Hand-over after the visit to the schools and libraries buying group.

They need metal library shelving: single-sided bays that stand against a wall, for reading rooms and classrooms. Their old bookcases have fixed shelves and don't suit the stock. We expect 2,000 bays a year.

**What one bay must do**
- Hold at least 4 m of books, up to 250 mm tall and 200 mm deep, and keep dust off the top row.
- Carry 50 kg on every shelf at once with no more than 5 mm of sag. Take 60 kg on every shelf without lasting set.
- Keep the end books from falling off sideways: a stop at least 130 mm high over the rear 150 mm of the shelf.
- Let staff reset shelf heights without tools, in steps of 30 mm or less. They will empty a shelf first.

**Where it goes**
- The space is 1,050 mm wide, 350 mm deep and 1,900 mm high.
- Floors are up to 20 mm out of level across a bay.
- Rooms are dry and heated. Cleaners use damp cloths. No edge may cut fingers or books.

**Safety**
- Walls range from brick to plasterboard, so the wall can't carry the books. The installer will tie each bay back at both sides with fixings chosen for the wall. These end in an M6 screw, put in from above with the bay in place, and the bay must offer the threads.
- Once tied, an empty bay must stand a 150 N forward pull at the top.
- A loaded bay must take a 150 N sideways push at the top without staying out of plumb.

**Delivery**
- Flat, for two people to carry upstairs and put up with hand tools. No more than 40 kg for the whole bay.

## Design

## Five levels, and the load on each

Even a bay that fills the 1,050 mm space would hold only about 990 mm of books on a shelf. Four such shelves give 3.97 m, which is too little; five of about 890 mm give 4.46 m. A 304.8 mm pitch and a 25 mm shelf edge leave 280 mm for 250 mm books. The bay comes out 950 wide, 313 deep and 1,690 mm high. At this pitch a sixth level would make it 1,995 mm, over the limit.

A shelf is rated at 50 kg (490 N), and I size the structure at the 60 kg proof load, 590 N. A shelf with its end plates weighs about 35 N, so each end carries (590 + 35) / 2 = 313 N, centred 113 mm ahead of the uprights.

## Two posts at the back

A post at each corner would remove the overhang. But two more posts of the tube I use add 9 kg, and dropping the feet saves only 2 kg, so the bay would reach 43 kg. Each shelf would also have to be freed at four corners to move it. Hanging the shelves from wall rails is ruled out by the plasterboard.

So two uprights stand at the back on feet that run forward. Each is S355 tube, 40 x 60 x 2 mm. All five shelves bend it by 5 x 313 N x 143 mm = 224 N m. With the slots taken out, its section modulus is about 5,400 mm³, which gives 41 MPa.

The foot is the same tube, 303 mm long, with levellers 250 mm apart. The books' weight falls between them, so a loaded bay stands by itself. The front leveller carries about 960 N against its 150 kg rating.

## A shelf that moves as one tray

A bracket under the shelf and a loose bookend on top would add ten pieces to a bay. Instead, one 1.5 mm DC01 plate at each end does both jobs. It has two hooks, a locating tab, and a rim along its front and top, flared outward at 45 degrees, away from the books.

Slots of 3 x 16 mm at 25.4 mm pitch set the height steps. The hooks drop 5 mm behind the wall, and a 6 mm lift frees them. The upper hook pulls forward with about 313 N x 113 / 150 = 236 N, or roughly 100 MPa in its neck. A second row of slots, 16 mm outboard, is spare. Shelves of an adjoining bay could hang there, but the outer faces have no holes for its rails.

The shelf's end flange drops into an open hem along the plate's lower edge. A barb on the flange snaps under a 62 mm tongue cut in the hem. The barb only keeps the tray together: the shelf's long edges stand on the hem's low ends and carry the books.

## Keeping the shelf straight

The shelf is 1.2 mm HC340LA, with 25 mm edges and 14 mm returns. Under 50 kg the edges sag about 0.9 mm and the top bows about 2.6 mm between them, 3.5 mm together. In 0.8 mm sheet the bow alone would be nearly 9 mm. At 590 N the bending moment is 590 x 0.887 / 8 = 65 N m on about 1,080 mm³, or 61 MPa at mid-span. The corner reliefs are worse, as the check shows.

## Stopping the sideways lean

A 0.8 mm back panel between the rails would weigh about 8 kg and bring the bay to about 44 kg. Two crossed 4 mm rods with turnbuckles do the work for far less.

Ignoring any help from the rail joints, a 150 N push at the top puts 150 x 1,690 / (885 x 0.70) = 410 N in one diagonal. The turnbuckle is rated at 75 kg, about 735 N. The rod's hook sees 410 x 8 / 6.3 = 520 MPa, so the rod is spring steel.

Two folded rails, 80 x 50 mm, hold the uprights apart. Three screws in a triangle at each end keep the side frames square. The lower rail is also the backstop of the lowest shelf.

## Dust cover and wall ties

A folded canopy sits on two tapered 2 mm brackets that hook into the top slots. Its M5 studs are pressed in flush, so the top wipes clean. A 3 mm plate closes each upright and has an M6 thread, reached from above.

## Making 2,000 bays a year

- **Uprights and feet:** sawn from stock tube. The uprights are slotted and coped to the foot's rounded corners, and the feet are drilled in a jig. The foot runs 4 mm behind the upright to give the rear weld a land.
- **Shelves, 10,000 a year:** notched, lanced and sheared from coil, then folded. This asks for corner reliefs and a pilot hole.
- **Bookends, 10,000 of each hand:** blanked, hemmed, and flared in a die, which asks for a large radius at the rim's corner.
- **Canopies, their brackets and rails:** laser-cut and folded. Caps and rail ends are laser-cut plate, welded in.
- **Rods:** bent from wire and zinc-plated. They must be baked straight after plating, against hydrogen embrittlement.

Painted pieces get about 70 microns of powder. The hooks' notches leave 0.2 mm on each side of the 2 mm wall, and the two coats there take 0.14 mm of it.

Bought parts are the M10 levellers with lock nuts, rivet nuts, tube plugs, turnbuckles with lock nuts, screws, and the canopy's studs and nuts.

## Order of assembly

At the factory each upright is welded to its foot and cap, and the end plates into the rails. The canopy's studs are pressed in and the sheet, plate and tube pieces are coated. Rivet nuts, plugs and levellers follow.

On site the rails are screwed between the side frames. The screws are reached from behind, so this is done before the bay goes to the wall. Then the braces are hooked in, the feet levelled, the diagonals tightened by finger and locked, and the wall ties fitted. Each shelf is snapped into its bookends and hung, from the bottom up. The canopy is bolted to its brackets and hooked in last.

## Check against the brief

- **Books:** met. 4.46 m of length for the 4 m asked, 280 mm clear height for 250 mm books, 222 mm deep shelves for 200 mm, and a canopy of the same depth over the top row.
- **Sag at 50 kg:** met by calculation, 3.5 mm of the 5 mm allowed.
- **60 kg without lasting set:** not shown yet. The weak spot is the root of the shelf's corner relief. Estimates there disagree, and the lowest puts first yield in DC01 at about 520 N, below the 590 N needed. So the shelves are folded from HC340LA, which costs more and springs back further: even if that estimate took DC01 at its upper limit of 280 MPa, yield rises to 520 x 340 / 280 = 631 N. That is only 7% over, on an estimate. The stress at the root must be worked out in detail and a first shelf proof-loaded before release; if either falls short, the relief needs a rounded root.
- **End stops:** met. 158 mm above the shelf, and 147 mm at the step in the rear 16 mm, where 130 mm is the least.
- **Height steps:** met, 25.4 mm without tools; up to 30 mm is allowed.
- **Space:** met. 950 x 313 x 1,690 mm, and 1,719 mm with the levellers out 29 mm, in a space of 1,050 x 350 x 1,900 mm.
- **Floor:** met. The levellers go 29 mm out and 4 mm in with full thread, and the floor needs 20 mm. They have no end stop, and leave the thread at 39 mm.
- **Cleaning and edges:** to be tested by hand and with a damp cloth on first pieces. The sheet parts are coated, and the bookends' rims flare away from the books.
- **M6 threads:** met, one on each side.
- **Forward pull, empty:** to be tested with the wall fixing. Untied, the bay tips at 353 N x 153 / 1,690 = 32 N, so the ties must take the other 118 N. A pull at one end can put most of the 150 N on one tie. It must never be used untied.
- **Sideways push, loaded:** strength met by calculation, with 410 N on a turnbuckle rated at 735 N, and 520 MPa in spring wire that is good for over 1,000 MPa; return to plumb to be tested. The turnbuckles have open hooks, and overtightening would bow the uprights inward. A brace that works slack would let a full bay lean, so each turnbuckle has a lock nut on both screws, one of them left-hand.
- **Mass and delivery:** met. About 36 kg against 40 kg, in flat pieces that go together with a hex key and spanners.

One more point stays open: the upper shelves have no backstop, so books can be pushed back towards the wall. The buying group must be asked whether that will do; if not, each of these shelves needs a rear stop, which isn't in the model yet.

design.py (build123d, millimetres) builds the pieces and their assembly, and ends with product, the parts list, where each made piece names the folder of its shop programs. Its other words: bodies: what moves as one, the first standing still; joins: how the copies of a body hold; joints: a tree, each at 0 in the pose drawn; holds_by: the pair that keeps a setting, or hand, or load; lifts_off: kept on by its weight, or free to be pulled out; couples: gears, screws, belts and cables; order: each copy with the way it comes from, and how far; show: about six seconds of the product at work; slack: loose by nature, but captive; carries: the load of its use; yearly: how many are made in a year; spec: the ratings, loads, sizes and flows of such a product.

FILE: design.py
"""Single-sided steel library bay: five hook-on shelves and a canopy on two slotted uprights."""
from math import asin, atan2, degrees, hypot, sqrt

from build123d import *

WIDTH, DEPTH, HEIGHT = 950, 313, 1690
SIDES = (-1, 1)  # left, right

# Side frames; the uprights' front faces lie on y = 0
TUBE_W, TUBE_D, TUBE_R = 40, 60, 5  # section of uprights and feet
WALL = 2
FOOT_Z = 25  # underside of the feet
PLUG_HEAD, PLUG_R = 5, 4
PLUG_DEEP, PLUG_INSET, PLUG_SKIN, PLUG_RIB, PLUG_GRIP = 17, 2.7, 1.6, 3.7, 0.08
FOOT_L = DEPTH - 2 * PLUG_HEAD
LAND = 4  # the foot runs on behind the upright, for the fillet weld
FOOT_Y = TUBE_D + LAND - FOOT_L / 2
COPE = 2  # the upright's sides reach down over the foot's corners
LEVELLER_SPAN = 250
LEVELLER_HOLE, FOOT_NUT_HEAD, FOOT_NUT_L, FOOT_NUT_THREAD = 13.2, 2, 20, 10  # M10 rivet nut, set after coating
PAD_D, PAD_H, PAD_RIM, PAD_AF, PAD_HEX = 40, 14, 5, 17, 7
STUD_D, STUD_PITCH, STUD_L, STUD_ROOT = 10, 1.5, 60, 11  # M10 leveller stud
LOCK_AF, LOCK_H = 16, 5  # ISO 4035 M10 lock nut
LOCK_Z = FOOT_Z - FOOT_NUT_HEAD - LOCK_H
PLATE = 3  # the uprights' caps and the rails' ends
TIE_D = 6  # M6 thread in each cap, for the wall tie that the installer chooses to suit the wall
POST_X = (WIDTH - TUBE_W) / 2
POST_Z = FOOT_Z + TUBE_D
POST_L = HEIGHT - PLATE - POST_Z
INNER_X = POST_X - TUBE_W / 2
SLOT_W, SLOT_L = 3, 16
SLOT_Z, SLOT_PITCH, SLOT_COUNT, SLOT_ROWS = 91, 25.4, 63, 16
SLOT_ZS = [SLOT_Z + k * SLOT_PITCH for k in range(SLOT_COUNT)]  # lower ends
HOOK_X = POST_X - SLOT_ROWS / 2  # the inner row, on which the brackets are centred

# Rails, shelves and canopy
SHEET = 1.2  # thickness and inside bend radius
RELIEF = 0.8  # corner reliefs reach so far past a bend
RAIL_H, RAIL_D, RAIL_ZS = 80, TUBE_D - 2 * TUBE_R, (130, 1645)
RAIL_SCREWS = [(18, 0), (42, -22), (42, 22)]  # y, and z from the rail's middle: a triangle holds the side frame square
SCREW_L, SCREW_HOLE, NUT_HOLE, NUT_HEAD = 20, 7, 9.2, 0.6  # M6 screw, its clearance, and rivet nut set after coating
RAIL_L = 2 * (INNER_X - NUT_HEAD)
END_PLAY = 0.2  # between an end plate and each flange
SHELF_D, SHELF_EDGE, SHELF_GAP = 222, 25, 2
SHELF_RETURN, SETBACK = 14, 7  # turned in under both long edges, and stopping short of the ends
SHELF_Y = -SHELF_GAP - SHELF_D / 2
SHELF_COUNT, SHELF_Z, SHELF_PITCH = 5, 90, 12 * SLOT_PITCH
SHELF_ZS = [SHELF_Z + k * SHELF_PITCH for k in range(SHELF_COUNT)]  # undersides
SHELF_END = 23  # flange that stands in a bookend's hem
BARB_W, BARB_L, BARB_RISE, BARB_ROOT = 8, 5, 13, 20.5  # lanced in that flange, its root so far under the shelf's top
PILOT_D, PILOT_Y, PILOT_Z = 5, 80, 13  # hole in that flange, for the die's pilots and the coating line's hooks

# Brackets
NECK, NOSE, HOOK_REACH, HOOK_R = 9, 5, 10, 0.75  # hooks
THROAT_PLAY, THROAT_R, THROAT_LEAD = 0.2, 1.1, 1  # a hook's notch: room for the coat on each side of the wall, its round end, its lead-in
BOOKEND_T = 1.5
BOOKEND_D, BOOKEND_H, BOOKEND_R = 225, 175, 44  # the flat field inside the rim
RIM_ANGLE, RIM_R, RIM_LEG = 45, 3, 6.5  # flared outward so that it can't cut into books
STEP_L, STEP_H = 16, 172  # the step where the rim ends
GUTTER_R, GUTTER_H = 0.9, 17  # open hem that grips the shelf's end flange: inside radius, and height up to the flare
GUTTER_Z = GUTTER_R + BOOKEND_T
FLARE, FLARE_L = 30, 5  # lead-in at the hem's mouth
SILL_H, SILL_L = 5.5, 4  # the hem's low ends, on which the shelf's long edges stand
TONGUE_L, TONGUE_GAP, TONGUE_Z = 62, 3, 10  # spring cut free in the hem: it snaps over the barb, and is pulled aside to release it
SHELF_L = 2 * (HOOK_X - BOOKEND_T / 2 - GUTTER_R) + SHEET
ARM_Z, ARM_D = 1605, 222.5  # canopy brackets
ARM_T, ARM_PLAY = 2, 0.4  # thickness, and room inside the canopy's ends
ARM_H = HEIGHT - SHEET - ARM_Z
LIP_W, LIP_L = 22, 188  # carries the canopy, between its returns
PIN_D, PIN_L, PIN_HOLE, PIN_INSET, PIN_SPAN = 5, 10, 6, 12, 150  # two flush M5 studs in the canopy pass through each lip
CANOPY_L = 2 * (HOOK_X + ARM_T / 2 + ARM_PLAY + SHEET)
CANOPY_NOTCH = 4.5  # lets a bracket through the rear edge
PINS = [(s * (HOOK_X - PIN_INSET), k * PIN_SPAN / 2) for s in SIDES for k in (-1, 1)]  # from the canopy's middle

# Cross bracing
ANCHOR_W, ANCHOR_L, ANCHOR_LOW, ANCHOR_HIGH = 10, 20, 207, 1112  # holes in the uprights' inner faces
ROD_D, ROD_R = 4, 8  # wire, and centre-line radius of its bends
EYE_WIRE, EYE_R = 5, 7.5  # the same for a turnbuckle's hooks
ROD_BORE, EYE_BORE = ROD_R - ROD_D / 2, EYE_R - EYE_WIRE / 2  # inside radii
ROD_LOOP = 16  # return leg at the turnbuckle
ROD_TIP, ROD_CHAMFER = 8, 0.5  # hangs behind the upright's wall; both ends are chamfered
BUCKLE_SPAN, BUCKLE_L, BUCKLE_BOSS = 176, 90, 12  # M6 turnbuckle: hook centres, body, its threads
BUCKLE_W, BUCKLE_T, BUCKLE_WINDOW = 20, 7, 12
BUCKLE_D, BUCKLE_PITCH, BUCKLE_NECK, BUCKLE_SHANK, BUCKLE_SCREW = 6, 1, 24, 29, 63
BRACE_NUT_AF, BRACE_NUT_H = 10, 3.2  # M6 thin nuts that lock both screws of a turnbuckle
RUN, RISE = 2 * (INNER_X + WALL), ANCHOR_HIGH - ANCHOR_LOW - ANCHOR_L  # between the anchors' bearing edges
BRACE_ANGLE = degrees(atan2(RISE, RUN) + asin(ROD_R / hypot(RUN, RISE)))
ROD_L = sqrt(RUN**2 + RISE**2 - ROD_R**2) - BUCKLE_SPAN - 2 * (EYE_BORE + ROD_BORE)  # between its bends

UP = (Align.CENTER, Align.CENTER, Align.MIN)
DOWN = (Align.CENTER, Align.CENTER, Align.MAX)


def profile(corners):
    """A face from its corners (x, y, radius)."""
    with BuildSketch() as sketch:
        with BuildLine():
            FilletPolyline([c[:2] for c in corners], radius=[c[2] for c in corners], close=True)
        make_face()
    return sketch.sketch


def channel(width, depth, lip=0):
    """Section of a folded sheet, open downward, its outer face on y = 0."""
    with BuildSketch() as section:
        height = depth if lip else depth + 2 * SHEET
        with Locations((0, -height / 2)):
            RectangleRounded(width, height, 2 * SHEET)
            RectangleRounded(width - 2 * SHEET, height - 2 * SHEET, SHEET, mode=Mode.SUBTRACT)
        with Locations((0, -height)):
            Rectangle(width - 2 * lip, 4 * SHEET, mode=Mode.SUBTRACT)
    return section.sketch


def pan(length, end, sill):
    """A shelf or canopy, folded down on all four sides; the long edges are cut back at their lower corners, up to sill."""
    bend = 2 * SHEET
    with BuildPart() as part:
        with BuildSketch(Plane.YZ):
            add(channel(SHELF_D, SHELF_EDGE, SHELF_RETURN))
        extrude(amount=length / 2, both=True)
        with GridLocations(length, 0, 2, 1):
            Box(2 * bend, SHELF_D, 2 * (bend + RELIEF), mode=Mode.SUBTRACT)
            with Locations((0, 0, -SHELF_EDGE)):
                Box(2 * SETBACK, SHELF_D, 2 * sill, mode=Mode.SUBTRACT)
        with BuildSketch(Plane.XZ):
            add(channel(length, end))
        extrude(amount=SHELF_D / 2 - bend, both=True)
    return part.part


def tube_section():
    with BuildSketch() as section:
        RectangleRounded(TUBE_W, TUBE_D, TUBE_R)
        RectangleRounded(TUBE_W - 2 * WALL, TUBE_D - 2 * WALL, TUBE_R - WALL, mode=Mode.SUBTRACT)
    return section.sketch


def post_holes(side):
    """(y, z) of the rivet nuts' holes and of the brace anchors in an upright's inner face."""
    nuts = [(y, rail + z - POST_Z) for rail in RAIL_ZS for y, z in RAIL_SCREWS]
    anchors = [(TUBE_D / 2, ANCHOR_LOW - POST_Z), (TUBE_D / 2 - side * ROD_R, ANCHOR_HIGH - POST_Z)]
    return nuts, anchors


def make_upright(side):
    """Stock tube; the foot's top lies on z = 0."""
    nuts, anchors = post_holes(side)
    with BuildPart() as upright:
        with BuildSketch(Plane.XY.offset(-COPE)):
            with Locations((0, TUBE_D / 2)):
                add(tube_section())
        extrude(amount=COPE + POST_L)
        with BuildSketch(Plane.XZ):
            with Locations((0, -TUBE_D / 2)):
                RectangleRounded(TUBE_W, TUBE_D, TUBE_R)
        extrude(amount=-TUBE_D, mode=Mode.SUBTRACT)
        with BuildSketch(Plane.YZ):
            with Locations(nuts):
                Circle(NUT_HOLE / 2)
            with Locations(anchors):
                SlotOverall(ANCHOR_L, ANCHOR_W, rotation=90)
        extrude(amount=-side * TUBE_W / 2, mode=Mode.SUBTRACT)
        with BuildSketch(Plane.XZ):
            with Locations((0, (SLOT_ZS[0] + SLOT_ZS[-1] + SLOT_L) / 2 - POST_Z)):
                with GridLocations(SLOT_ROWS, SLOT_PITCH, 2, SLOT_COUNT):
                    SlotOverall(SLOT_L, SLOT_W, rotation=90)
        extrude(amount=-2 * WALL, mode=Mode.SUBTRACT)
    return upright.part


def make_upright_cap():
    with BuildPart() as cap:
        with BuildSketch():
            RectangleRounded(TUBE_W, TUBE_D, TUBE_R)
        extrude(amount=PLATE)
        Hole(TIE_D / 2)
    return cap.part


def make_foot():
    with BuildPart() as foot:
        with BuildSketch(Plane.XZ):
            add(tube_section())
        extrude(amount=FOOT_L / 2, both=True)
        with GridLocations(0, LEVELLER_SPAN, 1, 2):
            Cylinder(LEVELLER_HOLE / 2, TUBE_D, align=DOWN, mode=Mode.SUBTRACT)
    return foot.part


def make_rail():
    with BuildPart() as rail:
        with BuildSketch(Plane.YZ):
            add(channel(RAIL_H, RAIL_D))
        extrude(amount=RAIL_L / 2, both=True)
    return rail.part


def rail_end_outline():
    """x is the product's y, y the height from the rail's middle."""
    front, rear, half = TUBE_R + SHEET, TUBE_R + RAIL_D, RAIL_H / 2 - SHEET - END_PLAY
    return [(front, -half, 2), (rear, -half, 2), (rear, half, 2), (front, half, 2)]


def make_rail_end():
    # Welded into the rail on three sides; it seats on the heads of the rivet nuts
    with BuildPart() as end:
        with BuildSketch():
            add(profile(rail_end_outline()))
            with Locations(RAIL_SCREWS):
                Circle(SCREW_HOLE / 2, mode=Mode.SUBTRACT)
        extrude(amount=PLATE, dir=(0, 0, 1))
    return end.part


def make_shelf():
    with BuildPart() as shelf:
        add(pan(SHELF_L, SHELF_END, SILL_H))
        with Locations((0, PILOT_Y, -PILOT_Z)):
            Cylinder(PILOT_D / 2, SHELF_L, rotation=(0, 90, 0), mode=Mode.SUBTRACT)
        with Locations([Rot(Z=turn) * Pos((SHELF_L - SHEET) / 2, 0, -BARB_ROOT) for turn in (0, 180)]):
            Box(SHEET, BARB_W, BARB_L + 0.1, align=UP, mode=Mode.SUBTRACT)
            Cylinder(SHEET / 2, BARB_W, rotation=(90, 0, 0))
            Box(SHEET, BARB_W, BARB_L, rotation=(0, -BARB_RISE, 0), align=UP)
    return shelf.part


def make_canopy():
    with BuildPart() as canopy:
        add(pan(CANOPY_L, SHELF_EDGE, 2 * SHEET))
        with Locations((0, SHELF_D / 2 - SHEET, 0)), GridLocations(CANOPY_L, 0, 2, 1):
            Box(2 * CANOPY_NOTCH, 2 * SHEET, SHELF_EDGE, align=DOWN, mode=Mode.SUBTRACT)
        with Locations(PINS):
            Hole(PIN_D / 2, SHEET)
    return canopy.part


def sag(radius, offset):
    """How far a corner stays off the end of a round notch, at this offset from the arc's centre."""
    return radius - sqrt(radius**2 - offset**2)


def hook_edge(tab, hooks, thickness):
    # A bracket's rear edge from the heel up: a locating tab, then hooks, for slots that begin at the given heights
    # Under load a hook centres itself in the slot's round end, and the wall wedges in the hook's notch
    r, front, rear = HOOK_R, -THROAT_PLAY, WALL + THROAT_PLAY
    corners = [(0, tab + 2, r), (HOOK_REACH, tab + 2, 3), (HOOK_REACH, tab + NECK, 3), (front, tab + NECK, r)]
    for slot in hooks:
        seat = slot + sag(SLOT_W / 2, thickness / 2)
        crown = seat + sag(THROAT_R, THROAT_R - THROAT_PLAY)
        corners += [(front, crown, THROAT_R), (rear, crown, THROAT_R), (rear, seat - NOSE / 3, 0), (rear + THROAT_LEAD, seat - NOSE, 1),
                    (HOOK_REACH, seat - NOSE, 2), (HOOK_REACH, seat + NECK, 3), (front, seat + NECK, r)]
    return corners


def bookend_outline(rim):
    """A bookend above its hem, from the heel round to the front, with a rim of this width."""
    slots = [z - SHELF_Z for z in SLOT_ZS]
    front, top = -BOOKEND_D - rim, BOOKEND_H + rim
    return [(0, GUTTER_Z, 0), *hook_edge(slots[1], [slots[4], slots[6]], BOOKEND_T), (-THROAT_PLAY, STEP_H, 2),
            (-STEP_L, STEP_H, 3), (-STEP_L - top + STEP_H, top, 3), (front, top, BOOKEND_R + rim),
            (front, GUTTER_Z + rim, 3), (-BOOKEND_D, GUTTER_Z, 0)]


def hem_outline(top):
    """The upper edge of the hem's leg, from the front to the rear: sill, flared lip, tongue, flared lip, sill."""
    r, front, tip = HOOK_R, 2 * SHELF_Y + SILL_L, SHELF_Y - BARB_W
    root = tip + TONGUE_L
    return [(-BOOKEND_D, SILL_H, r), (front, SILL_H, r), (front, top, r), (tip - TONGUE_GAP, top, r), (tip - TONGUE_GAP, SILL_H, r),
            (root, SILL_H, 2), (root, TONGUE_Z, 2), (tip, TONGUE_Z, r), (tip, GUTTER_H, r), (root, GUTTER_H, r), (root, top, r),
            (-SILL_L, top, r), (-SILL_L, SILL_H, r), (0, SILL_H, r)]


def make_bookend(side):
    """x runs to the rear from the upright's face, y up; the inner face lies on z = 0."""
    middle = BOOKEND_T / 2
    with BuildPart() as plate:
        with BuildLine() as edge:
            FilletPolyline((-BOOKEND_D, 0), (-BOOKEND_D, BOOKEND_H), (0, BOOKEND_H), radius=BOOKEND_R)
        with BuildSketch(Plane.XZ):  # rim
            with BuildLine():
                bend = JernArc((-BOOKEND_D, middle), (-1, 0), RIM_R + middle, -RIM_ANGLE)
                PolarLine(bend @ 1, RIM_LEG, direction=bend % 1)
            trace(line_width=BOOKEND_T)
        sweep(path=edge.line)
        with BuildSketch():
            add(profile([(HOOK_REACH, 0, 0), (HOOK_REACH, BOOKEND_H, 0), (-BOOKEND_D, BOOKEND_H, BOOKEND_R), (-BOOKEND_D, 0, 0)]))
        extrude(amount=BOOKEND_T, dir=(0, 0, 1))
        with BuildSketch():
            add(profile(bookend_outline(RIM_R + RIM_LEG)))
        extrude(amount=RIM_R + RIM_LEG, dir=(0, 0, 1), mode=Mode.INTERSECT)
    with BuildPart() as bookend:
        with BuildSketch(Plane.YZ):  # hem
            with BuildLine():
                hem = JernArc((GUTTER_Z, middle), (-1, 0), GUTTER_R + middle, 180)
                leg = PolarLine(hem @ 1, GUTTER_H - GUTTER_Z, 0)
                flare = JernArc(leg @ 1, (1, 0), GUTTER_R + middle, -FLARE)
                PolarLine(flare @ 1, FLARE_L, -FLARE)
            trace(line_width=BOOKEND_T)
        extrude(amount=BOOKEND_D, dir=(-1, 0, 0))
        with BuildSketch():
            add(profile([(0, -1, 0), (-BOOKEND_D, -1, 0), *hem_outline(SHELF_EDGE)]))
        extrude(amount=SHELF_EDGE, both=True, mode=Mode.INTERSECT)
        add(plate.part)
    return bookend.part if side > 0 else mirror(bookend.part, Plane.XY)


def arm_outline():
    """A canopy bracket below its lip, from the front round to the rear."""
    tab, *hooks = [z - ARM_Z for z in SLOT_ZS[-3:]]
    top = ARM_H - 2 * ARM_T
    return [(-ARM_D, top, 1), (-ARM_D, HEIGHT - SHELF_EDGE - ARM_Z, 2), (0, 0, 2), *hook_edge(tab, hooks, ARM_T), (-THROAT_PLAY, top, 1)]


def make_canopy_bracket(side):
    """Axes as for a bookend."""
    with BuildPart() as arm:
        with BuildSketch():
            add(profile(arm_outline()))
        extrude(amount=ARM_T, dir=(0, 0, 1))
        with BuildSketch(Plane.YZ.offset(SHELF_Y)):  # lip under the canopy
            with BuildLine():
                bend = JernArc((ARM_H - 2 * ARM_T, ARM_T / 2), (1, 0), 1.5 * ARM_T, -90)
                PolarLine(bend @ 1, LIP_W - 2 * ARM_T, -90)
            trace(line_width=ARM_T)
        extrude(amount=LIP_L / 2, both=True)
        with Locations(Pos(SHELF_Y, ARM_H, ARM_T / 2 - PIN_INSET) * Rot(X=-90)), GridLocations(PIN_SPAN, 0, 2, 1):
            Hole(PIN_HOLE / 2, ARM_T)
    return arm.part if side > 0 else mirror(arm.part, Plane.XY)


def make_brace_rod():
    """Along x from the centre of the loop that takes the turnbuckle."""
    with BuildPart() as rod:
        with BuildLine() as path:
            Line((ROD_LOOP, 0, -ROD_R), (0, 0, -ROD_R))
            ThreePointArc((0, 0, -ROD_R), (-ROD_R, 0, 0), (0, 0, ROD_R))
            shank = Line((0, 0, ROD_R), (ROD_L, 0, ROD_R))
            hook = JernArc(shank @ 1, (1, 0, 0), ROD_R, -90 - BRACE_ANGLE)
            PolarLine(hook @ 1, ROD_TIP, direction=hook % 1)
        with BuildSketch(Plane((ROD_LOOP, 0, -ROD_R), z_dir=(-1, 0, 0))):
            Circle(ROD_D / 2)
        sweep(path=path.line)
        chamfer(rod.faces().filter_by(GeomType.PLANE).edges(), ROD_CHAMFER)
    return rod.part


# Bought parts
def make_turnbuckle_body():
    with BuildPart() as body:
        with BuildSketch():
            SlotOverall(BUCKLE_L - BUCKLE_BOSS, BUCKLE_W)
            RectangleRounded(BUCKLE_L - 2 * BUCKLE_BOSS, BUCKLE_WINDOW, 3, mode=Mode.SUBTRACT)
        extrude(amount=BUCKLE_T / 2, both=True)
        with GridLocations(BUCKLE_L - BUCKLE_BOSS, 0, 2, 1):
            Cylinder(BUCKLE_D, BUCKLE_BOSS, rotation=(0, 90, 0))
        Cylinder(BUCKLE_D / 2, BUCKLE_L, rotation=(0, 90, 0), mode=Mode.SUBTRACT)
    return body.part


def make_turnbuckle_hook():
    """The hook's centre is the origin; its M6 shank runs along x."""
    with BuildPart() as hook:
        with BuildLine() as path:
            CenterArc((0, 0), EYE_R, 90, 180)
            FilletPolyline((0, -EYE_R), (BUCKLE_NECK / 2, -EYE_R), (BUCKLE_NECK, 0), (BUCKLE_SHANK, 0), radius=EYE_R)
        with BuildSketch(Plane((0, EYE_R, 0), z_dir=(-1, 0, 0))):
            Circle(EYE_WIRE / 2)
        sweep(path=path.line)
        with BuildSketch(Plane.YZ.offset(BUCKLE_SHANK)):
            Circle(BUCKLE_D / 2)
        extrude(amount=BUCKLE_SCREW - BUCKLE_SHANK)
    return hook.part


def make_foot_plug():
    """Ribbed plug for tube 60 x 40; the tube's end lies on z = 0."""
    with BuildPart() as plug:
        with BuildSketch():
            RectangleRounded(TUBE_D, TUBE_W, PLUG_R)
        extrude(amount=PLUG_HEAD)
        fillet(plug.faces().sort_by(Axis.Z)[-1].edges(), 2)
        with BuildSketch(*[Plane.XY.offset(-PLUG_RIB * k) for k in range(1, 5)]):  # ribs, as the tube bends them back
            RectangleRounded(TUBE_D - 2 * WALL + PLUG_GRIP, TUBE_W - 2 * WALL + PLUG_GRIP, TUBE_R - WALL)
        extrude(amount=0.9)
        with BuildSketch():  # sleeve
            RectangleRounded(TUBE_D - 2 * PLUG_INSET, TUBE_W - 2 * PLUG_INSET, PLUG_R - PLUG_INSET)
        extrude(amount=-PLUG_DEEP)
        Box(TUBE_D - 2 * (PLUG_INSET + PLUG_SKIN), TUBE_W - 2 * (PLUG_INSET + PLUG_SKIN), PLUG_DEEP, align=DOWN, mode=Mode.SUBTRACT)
    return plug.part


def make_rivet_nut(thread, hole, head_d, head_h, length, threaded):
    """Blind rivet nut; the head seats on z = 0."""
    # Setting swells the shank to its hole and folds a collar behind the wall; the collar is left off
    with BuildPart() as nut:
        Cylinder(head_d / 2, head_h, align=UP)
        Cylinder(hole / 2, length, align=DOWN)
        with Locations((0, 0, head_h)):
            CounterBoreHole(thread / 2, thread / 2 + 0.5, head_h + length - threaded)
    return nut.part


def make_leveller_stud():
    """The top of the pad's hexagon lies on z = 0."""
    with BuildPart() as stud:
        with Locations((0, 0, STUD_L)):
            Cylinder(STUD_D / 2, STUD_L + STUD_ROOT, align=DOWN)
        chamfer(stud.edges().sort_by(Axis.Z)[-1], 0.9)
    return stud.part


def make_leveller_pad():
    with BuildPart() as pad:
        with Locations((0, 0, -PAD_H)):
            Cylinder(PAD_D / 2, PAD_RIM, align=UP)
        fillet(pad.edges().sort_by(Axis.Z)[-1], 2)
        chamfer(pad.edges().sort_by(Axis.Z)[0], 0.6)
        with Locations((0, 0, PAD_RIM - PAD_H)):
            Cone(0.36 * PAD_D, 0.58 * PAD_AF, PAD_H - PAD_RIM - PAD_HEX, align=UP)
        with BuildSketch():
            RegularPolygon(PAD_AF / 2, 6, major_radius=False)
        extrude(amount=-PAD_HEX)
        Hole(STUD_D / 2, STUD_ROOT)
    return pad.part


def make_lock_nut(thread, across_flats, height):
    with BuildPart() as nut:
        with BuildSketch():
            RegularPolygon(across_flats / 2, 6, major_radius=False)
            Circle(thread / 2, mode=Mode.SUBTRACT)
        extrude(amount=height)
    return nut.part


def make_rail_screw():
    """ISO 7380 M6."""
    with BuildPart() as screw:
        Cylinder(5.25, 3.3, align=UP)
        fillet(screw.edges().sort_by(Axis.Z)[-1], 2.8)
        Cylinder(3, SCREW_L, align=DOWN)
        with BuildSketch(Plane.XY.offset(3.3)):
            RegularPolygon(2, 6, major_radius=False)
        extrude(amount=-2.1, mode=Mode.SUBTRACT)
    return screw.part


def make_canopy_stud():
    """Self-clinching stud; its head lies flush in the sheet, on z = 0."""
    with BuildPart() as stud:
        Cylinder(PIN_D / 2, PIN_L, align=UP)
        chamfer(stud.edges().sort_by(Axis.Z)[-1], 0.6)
    return stud.part

def make_canopy_nut():
    """DIN 6923 M5."""
    with BuildPart() as nut:
        with BuildSketch():
            RegularPolygon(4, 6, major_radius=False)
        extrude(amount=5)
        Cylinder(5.9, 1, align=UP)
        with Locations((0, 0, 1)):
            Cone(5.9, 4, 0.8, align=UP)
        Hole(PIN_D / 2)
    return nut.part


# Places
LEVELLERS = [(s * POST_X, FOOT_Y + k * LEVELLER_SPAN / 2) for s in SIDES for k in (-1, 1)]
SCREWS = [Plane((s * INNER_X, y, POST_Z + z), z_dir=(-s, 0, 0)).location for s in SIDES for y, z in post_holes(s)[0]]

STUDS = [Pos(x, SHELF_Y + y, HEIGHT) * Rot(X=180) for x, y in PINS]
BRACES = [Pos(0, TUBE_D / 2) * Rot(Z=turn) * Pos(-RUN / 2, 0, ANCHOR_LOW + ANCHOR_L / 2) * Rot(X=90) * Rot(Z=BRACE_ANGLE) * Pos(EYE_BORE, 0)
          for turn in (0, 180)]  # at each lower hook's centre, x along the diagonal


def bracket_at(side, z, thickness):
    return Pos(side * (HOOK_X - thickness / 2), 0, z) * Plane.YZ.location


if __name__ == "__main__":
    cap, foot, plug, rail, shelf = make_upright_cap(), make_foot(), make_foot_plug(), make_rail(), make_shelf()
    left_bookend, right_bookend = make_bookend(-1), make_bookend(1)
    rod, buckle, hook = make_brace_rod(), make_turnbuckle_body(), make_turnbuckle_hook()
    stud, pad, screw = make_leveller_stud(), make_leveller_pad(), make_rail_screw()
    lock_nut, brace_nut = make_lock_nut(STUD_D, LOCK_AF, LOCK_H), make_lock_nut(BUCKLE_D, BRACE_NUT_AF, BRACE_NUT_H)
    rail_end, canopy_stud, canopy_nut = make_rail_end(), make_canopy_stud(), make_canopy_nut()
    foot_nut = make_rivet_nut(STUD_D, LEVELLER_HOLE, head_d=19, head_h=FOOT_NUT_HEAD, length=FOOT_NUT_L, threaded=FOOT_NUT_THREAD)
    rail_nut = make_rivet_nut(6, NUT_HOLE, head_d=10, head_h=NUT_HEAD, length=14, threaded=6.5)
    assembly = Compound(children=[
        Pos(-POST_X, 0, POST_Z) * make_upright(-1),  # Left upright-1
        Pos(POST_X, 0, POST_Z) * make_upright(1),  # Right upright-1
        *[Pos(s * POST_X, TUBE_D / 2, POST_Z + POST_L) * cap for s in SIDES],  # Upright cap
        *[Pos(s * POST_X, FOOT_Y, FOOT_Z + TUBE_D / 2) * foot for s in SIDES],  # Foot
        *[Pos(s * POST_X, FOOT_Y + k * FOOT_L / 2, FOOT_Z + TUBE_D / 2) * Rot(-90 * k, 0, 90) * plug for s in SIDES for k in (-1, 1)],  # Foot plug
        *[Pos(x, y, FOOT_Z) * Rot(X=180) * foot_nut for x, y in LEVELLERS],  # Foot nut
        *[Pos(x, y, PAD_H) * stud for x, y in LEVELLERS],  # Leveller stud
        *[Pos(x, y, PAD_H) * pad for x, y in LEVELLERS],  # Leveller pad
        *[Pos(x, y, LOCK_Z) * lock_nut for x, y in LEVELLERS],  # Lock nut
        *[Pos(0, TUBE_R, z) * Rot(X=90) * rail for z in RAIL_ZS],  # Rail
        *[Pos(s * (RAIL_L - PLATE) / 2 - PLATE / 2, 0, z) * Plane.YZ.location * rail_end for z in RAIL_ZS for s in SIDES],  # Rail end
        *[place * rail_nut for place in SCREWS],  # Rail nut
        *[place * Pos(Z=NUT_HEAD + PLATE) * screw for place in SCREWS],  # Rail screw
        *[place * hook for place in BRACES],  # Lower hook
        *[place * Pos(BUCKLE_SPAN / 2, 0) * buckle for place in BRACES],  # Turnbuckle body
        *[place * Pos(BUCKLE_SPAN, 0) * Rot(Y=180) * hook for place in BRACES],  # Upper hook
        *[place * Pos((BUCKLE_SPAN - BUCKLE_L) / 2 - BRACE_NUT_H, 0) * Rot(Y=90) * brace_nut for place in BRACES],  # Lower brace nut
        *[place * Pos((BUCKLE_SPAN + BUCKLE_L) / 2, 0) * Rot(Y=90) * brace_nut for place in BRACES],  # Upper brace nut
        *[place * Pos(BUCKLE_SPAN + EYE_BORE + ROD_BORE, 0) * rod for place in BRACES],  # Brace rod
        *[bracket_at(-1, z, BOOKEND_T) * left_bookend for z in SHELF_ZS],  # Left bookend
        *[bracket_at(1, z, BOOKEND_T) * right_bookend for z in SHELF_ZS],  # Right bookend
        *[Pos(0, SHELF_Y, z + SHELF_EDGE) * shelf for z in SHELF_ZS],  # Shelf
        bracket_at(-1, ARM_Z, ARM_T) * make_canopy_bracket(-1),  # Left canopy bracket-1
        bracket_at(1, ARM_Z, ARM_T) * make_canopy_bracket(1),  # Right canopy bracket-1
        Pos(0, SHELF_Y, HEIGHT) * make_canopy(),  # Canopy-1
        *[place * canopy_stud for place in STUDS],  # Canopy stud
        *[place * Pos(Z=SHEET + ARM_T) * canopy_nut for place in STUDS],  # Canopy nut
    ])

S235, S355 = "mild steel S235", "structural steel S355"
PAINT = "#c6cacd paint"
ZINC = {"material": "zinc steel", "finish": "zinc steel"}
LEVELLER = "levelling foot M10 x 60 with fixed base 40, 150 kg"
UNHOOK = NOSE + 1  # the hooks rise to the slots' upper ends, with their noses clear of the wall
SLACKEN = BUCKLE_SCREW - (BUCKLE_SPAN - BUCKLE_L) / 2 - BUCKLE_BOSS  # each turnbuckle screw backs out until it just fills its thread
SCREW_OUT = STUD_L - 5  # a leveller fills its nut's thread for the first 29 mm, and ends clear of the foot
LOCK_RUN = LOCK_Z - PAD_H  # the lock nut runs down to the pad, and the leveller can go in as far
LEVELS = range(1, SHELF_COUNT + 1)
STUD_NAMES, NUT_NAMES = ([f"Canopy {piece}-{n}" for n in range(1, 5)] for piece in ("stud", "nut"))
ARMS = ["Left canopy bracket-1", "Right canopy bracket-1"]
TRAYS = {**{f"level {n}": [f"Shelf-{n}", f"Left bookend-{n}", f"Right bookend-{n}"] for n in LEVELS},
         "top": ["Canopy-1", *ARMS, *STUD_NAMES, *NUT_NAMES]}
ENDS = {1: (-1, "Left upright-1"), 2: (1, "Right upright-1")}


def made(folder, material="steel DC01", finish=PAINT):
    return {"folder": folder, "material": material, "finish": finish}


def thread(male, d, pitch, start, end):
    return {"male": male, "d": d, "pitch": pitch, "from": start, "to": end}


def along(side, length, across=0):
    """A move up the diagonal that starts on this side, and square to it."""
    move = Vector(length, across).rotate(Axis.Z, BRACE_ANGLE)
    return [-side * move.X, 0, move.Y]


def side_frame(n, side, upright):
    """Welded, coated and fitted out at the factory."""
    ends = {2 * n - 1: -1, 2 * n: 1}
    return {"group": f"side frame {n}", "steps": [
        {"put": [f"Foot-{n}"]},
        {"put": [upright], "from": [0, 0, 1], "travel": 20},
        {"put": [f"Upright cap-{n}"], "from": [0, 0, 1], "travel": 20},
        {"put": [f"Foot nut-{k}" for k in ends], "from": [0, 0, -1], "travel": 25},
        {"put": [f"Rail nut-{6 * n - k}" for k in range(6)], "from": [-side, 0, 0], "travel": 20},
        *[{"put": [f"Foot plug-{k}"], "from": [0, way, 0], "travel": 20} for k, way in ends.items()],
        *[{"put": [f"@leveller {k}"], "from": [0, 0, -1], "travel": SCREW_OUT} for k in ends]]}


def leveller(n):
    return {"group": f"leveller {n}", "steps": [{"put": [f"Leveller stud-{n}", f"Leveller pad-{n}"]},
                                                {"put": [f"Lock nut-{n}"], "from": [0, 0, 1], "travel": STUD_L}]}


def welded_rail(n):
    return {"group": f"rail {n}", "steps": [{"put": [f"Rail-{n}"]}, {"put": [f"Rail end-{2 * n - k}" for k in (0, 1)], "from": [0, 1, 0], "travel": RAIL_D + 5}]}


def brace(n, side):
    # The turnbuckle is hooked in whole and slack, then tightened; here its parts go in one by one
    away = [0, side * 60, 0]
    return [{"put": [f"Lower hook-{n}"], "path": [[0, 0, -11.5], [-side * 18, 0, 0], away]},
            {"put": [f"Brace rod-{n}"], "path": [[0, 0, 13], [side * 14, 0, 0], away]},
            {"put": [f"Upper hook-{n}"], "path": [along(side, 7), along(side, 0, -16), away]},
            {"put": [f"Lower brace nut-{n}"], "path": [along(side, 25), away]},
            {"put": [f"Upper brace nut-{n}"], "path": [along(side, -25), away]},
            {"put": [f"Turnbuckle body-{n}"], "path": [along(side, 20.5), away],
             "aside": {f"{piece}-{n}": along(side, 41) for piece in ("Brace rod", "Upper hook", "Upper brace nut")}}]


def screws(name, on, moves, at, axis, pitch, travel, **more):
    return {"name": name, "type": "screw", "on": on, "moves": moves, "at": list(at), "axis": axis, "pitch": pitch,
            "range": [360 * mm / pitch for mm in travel], **more}


HOOK_THREAD = [thread(True, BUCKLE_D, BUCKLE_PITCH, [BUCKLE_SHANK, 0, 0], [BUCKLE_SCREW, 0, 0])]
product = {
    "name": "Single-sided steel library shelving bay",
    "yearly": 2000,
    "pieces": {
        "Left upright": made("left_upright", S355),
        "Right upright": made("right_upright", S355),
        "Upright cap": {**made("upright_cap", S235), "threads": [thread(False, TIE_D, 1, [0, 0, 0], [0, 0, PLATE])]},
        "Foot": made("foot", S355),
        "Rail": made("rail"),
        "Rail end": made("rail_end", S235),
        "Shelf": made("shelf", "steel HC340LA"),
        "Canopy": made("canopy"),
        "Left bookend": made("left_bookend"),
        "Right bookend": made("right_bookend"),
        "Left canopy bracket": made("left_canopy_bracket", S235),
        "Right canopy bracket": made("right_canopy_bracket", S235),
        "Brace rod": made("brace_rod", "spring steel", "zinc steel"),
        "Foot plug": {"bought": "tube end plug or cap, plug for tube 60 x 40 x 1-2.5", "material": "polyethylene", "finish": "#55535a plastic", "grams": 14},
        "Foot nut": {"bought": "blind rivet nut M10, flat head, sheet 1-3.5, steel", **ZINC,
                     "threads": [thread(False, STUD_D, STUD_PITCH, [0, 0, FOOT_NUT_THREAD - FOOT_NUT_L], [0, 0, -FOOT_NUT_L])]},
        "Rail nut": {"bought": "blind rivet nut M6, reduced head, sheet 0.5-3, steel", **ZINC, "threads": [thread(False, 6, 1, [0, 0, -7.5], [0, 0, -14])]},
        "Rail screw": {"bought": f"ISO7380 M6x{SCREW_L}", "finish": "zinc steel"},
        "Canopy stud": {"bought": f"STUD M{PIN_D}x{PIN_L}", "finish": PAINT},
        "Canopy nut": {"bought": "serrated flange nut M5, class 8, zinc plated, DIN 6923", **ZINC, "threads": [thread(False, PIN_D, 0.8, [0, 0, 0], [0, 0, 5])]},
        "Leveller stud": {"bought": LEVELLER, **ZINC, "threads": [thread(True, STUD_D, STUD_PITCH, [0, 0, 0], [0, 0, STUD_L])]},
        "Leveller pad": {"bought": LEVELLER, "material": "pa6", "finish": "#5a5a58 plastic"},
        "Lock nut": {"bought": "ISO4035 M10", "finish": "zinc steel"},
        # A turnbuckle is sold whole, as hook and hook M6 for 75 kg; its three parts are listed one by one
        "Turnbuckle body": {"bought": "open turnbuckle body M6 x 90, right- and left-hand", **ZINC,
                            "threads": [thread(False, BUCKLE_D, BUCKLE_PITCH, [k * (BUCKLE_L / 2 - BUCKLE_BOSS), 0, 0], [k * BUCKLE_L / 2, 0, 0]) for k in (-1, 1)]},
        "Lower hook": {"bought": "turnbuckle hook M6, right-hand", **ZINC, "threads": HOOK_THREAD},
        "Upper hook": {"bought": "turnbuckle hook M6, left-hand", **ZINC, "threads": HOOK_THREAD},
        "Lower brace nut": {"bought": "hexagon thin nut M6, zinc plated, DIN 439", **ZINC,
                            "threads": [thread(False, BUCKLE_D, BUCKLE_PITCH, [0, 0, 0], [0, 0, BRACE_NUT_H])]},
        "Upper brace nut": {"bought": "hexagon thin nut M6, left-hand, zinc plated, DIN 439", **ZINC,
                            "threads": [thread(False, BUCKLE_D, BUCKLE_PITCH, [0, 0, 0], [0, 0, BRACE_NUT_H])]},
    },
    "bodies": {
        "frame": [],
        **TRAYS,  # each shelf is snapped into its two bookends, and the canopy is bolted to its brackets
        **{f"turnbuckle {n}": [f"Turnbuckle body-{n}"] for n in ENDS},
        **{f"hook {n}": [f"Upper hook-{n}", f"Upper brace nut-{n}"] for n in ENDS},
        **{f"rod {n}": [f"Brace rod-{n}"] for n in ENDS},
        **{f"leveller {n}": [f"Leveller stud-{n}", f"Leveller pad-{n}"] for n in range(1, 5)},
        **{f"lock nut {n}": [f"Lock nut-{n}"] for n in range(1, 5)},
    },
    "joins": [
        # MIG: all round the uprights, and inside the rails; the beads are left off
        *[[upright, f"{piece}-{n}", "weld"] for n, (_, upright) in ENDS.items() for piece in ("Foot", "Upright cap")],
        *[[f"Rail end-{n}", f"Rail-{(n + 1) // 2}", "weld"] for n in range(1, 5)],
        *[[f"{hand} bookend-{n}", f"Shelf-{n}", "snap"] for n in LEVELS for hand in ("Left", "Right")],
        *[[stud, "Canopy-1", "press"] for stud in STUD_NAMES],
        *[[f"Foot plug-{n}", f"Foot-{(n + 1) // 2}", "press"] for n in range(1, 5)],
        *[[f"Foot nut-{n}", f"Foot-{(n + 1) // 2}", "crimp"] for n in range(1, 5)],
        *[[f"Rail nut-{n}", ENDS[(n + 5) // 6][1], "crimp"] for n in range(1, 13)],
        # An open hook, which the brace's pull keeps in its hole
        *[[f"Lower hook-{n}", upright, "linked"] for n, (_, upright) in ENDS.items()],
    ],
    "joints": [
        # Once lifted, a tray is drawn forward whole and hung at any other slot; only the lift is listed
        *[{"name": f"unhook {name}", "type": "slide", "on": "frame", "moves": name, "at": [0, 0, z], "axis": [0, 0, 1], "range": [0, UNHOOK],
           "lifts_off": True, "holds_by": "hand"} for name, z in zip(TRAYS, [*SHELF_ZS, ARM_Z])],
        # From taut to slack, once the lock nuts are loosened; the body then backs away from them
        # Each screw has 10 mm more thread for drawing in, and can be screwed right out
        *[screws(f"tension {n}", "frame", f"turnbuckle {n}", BRACES[n - 1].position, along(side, 1), BUCKLE_PITCH, (0, SLACKEN)) for n, (side, _) in ENDS.items()],
        # The upper hook runs in the body's left-hand thread, and the rod's loop keeps it from turning
        *[{"name": f"take-up {n}", "type": "slide", "on": "frame", "moves": f"hook {n}", "at": list(BRACES[n - 1].position), "axis": along(side, 1),
           "range": [0, 2 * SLACKEN]} for n, (side, _) in ENDS.items()],
        # A rod hangs by an open hook: taut it is fast, slack it swings and lifts out
        *[{"name": f"hang rod {n}", "type": "hinge", "on": "frame", "moves": f"rod {n}", "axis": [0, 1, 0], "slack": True,
           "at": [-side * RUN / 2, TUBE_D / 2 + side * ROD_R, ANCHOR_HIGH - ANCHOR_L / 2]} for n, (side, _) in ENDS.items()],
        # In use the pad stays on the floor and the frame rises or sinks
        *[screws(f"adjust foot {n}", "frame", f"leveller {n}", (x, y, FOOT_Z), [0, 0, 1], STUD_PITCH, (-SCREW_OUT, LOCK_RUN),
                 comes_out=True, after={f"lock foot {n}": -360 * LOCK_RUN / STUD_PITCH}) for n, (x, y) in enumerate(LEVELLERS, 1)],
        *[screws(f"lock foot {n}", f"leveller {n}", f"lock nut {n}", (x, y, LOCK_Z), [0, 0, 1], STUD_PITCH, (-LOCK_RUN, 0)) for n, (x, y) in enumerate(LEVELLERS, 1)],
    ],
    "couples": [{"follows": f"take-up {n}", "drive": f"tension {n}", "ratio": 2 * BUCKLE_PITCH / 360, "left": True, "starts": 2,
                 "between": [f"Upper hook-{n}", f"Turnbuckle body-{n}"]} for n in ENDS],
    "order": [
        *[leveller(n) for n in range(1, 5)],
        *[side_frame(n, side, upright) for n, (side, upright) in ENDS.items()],
        *[welded_rail(n) for n in (1, 2)],
        *[{"group": f"level {n}", "steps": [{"put": [f"Shelf-{n}"]}, {"put": [f"Left bookend-{n}", f"Right bookend-{n}"], "from": [0, 0, -1], "travel": 30}]} for n in LEVELS],
        {"group": "top", "steps": [{"put": ["Canopy-1"]}, {"put": STUD_NAMES, "from": [0, 0, 1], "travel": 15},
                                   {"put": ARMS, "path": [[0, 0, -30], [0, 30, 0]]}, {"put": NUT_NAMES, "from": [0, 0, -1], "travel": 30}]},
        {"put": ["@side frame 1"]},
        *[{"put": [f"@rail {n}"], "from": [1, 0, 0], "travel": 20} for n in (1, 2)],
        {"put": [f"Rail screw-{n}" for n in range(1, 7)], "from": [1, 0, 0], "travel": 25},
        {"put": ["@side frame 2"], "from": [1, 0, 0], "travel": 30},
        {"put": [f"Rail screw-{n}" for n in range(7, 13)], "from": [-1, 0, 0], "travel": 25},
        *brace(1, -1), *brace(2, 1),
        *[{"put": [f"@{name}"], "path": [[0, 0, UNHOOK], [0, -250, 0]]} for name in TRAYS],
    ],
    "show": [{"move": {"tension 1": 720, "tension 2": 720}, "seconds": 1}, {"move": {"tension 1": 0, "tension 2": 0}, "seconds": 1},
             *[{"move": {f"unhook {name}": lift}, "seconds": 0.4} for name in TRAYS for lift in (UNHOOK, 0)]],
    "carries": [{"on": [f"Shelf-{n}"], "newtons": 490} for n in LEVELS],  # 50 kg of books a shelf
    "spec": {"size": [WIDTH, DEPTH, HEIGHT], "mates": [[f"Upright cap-{n}", f"M{TIE_D}"] for n in ENDS]},
}
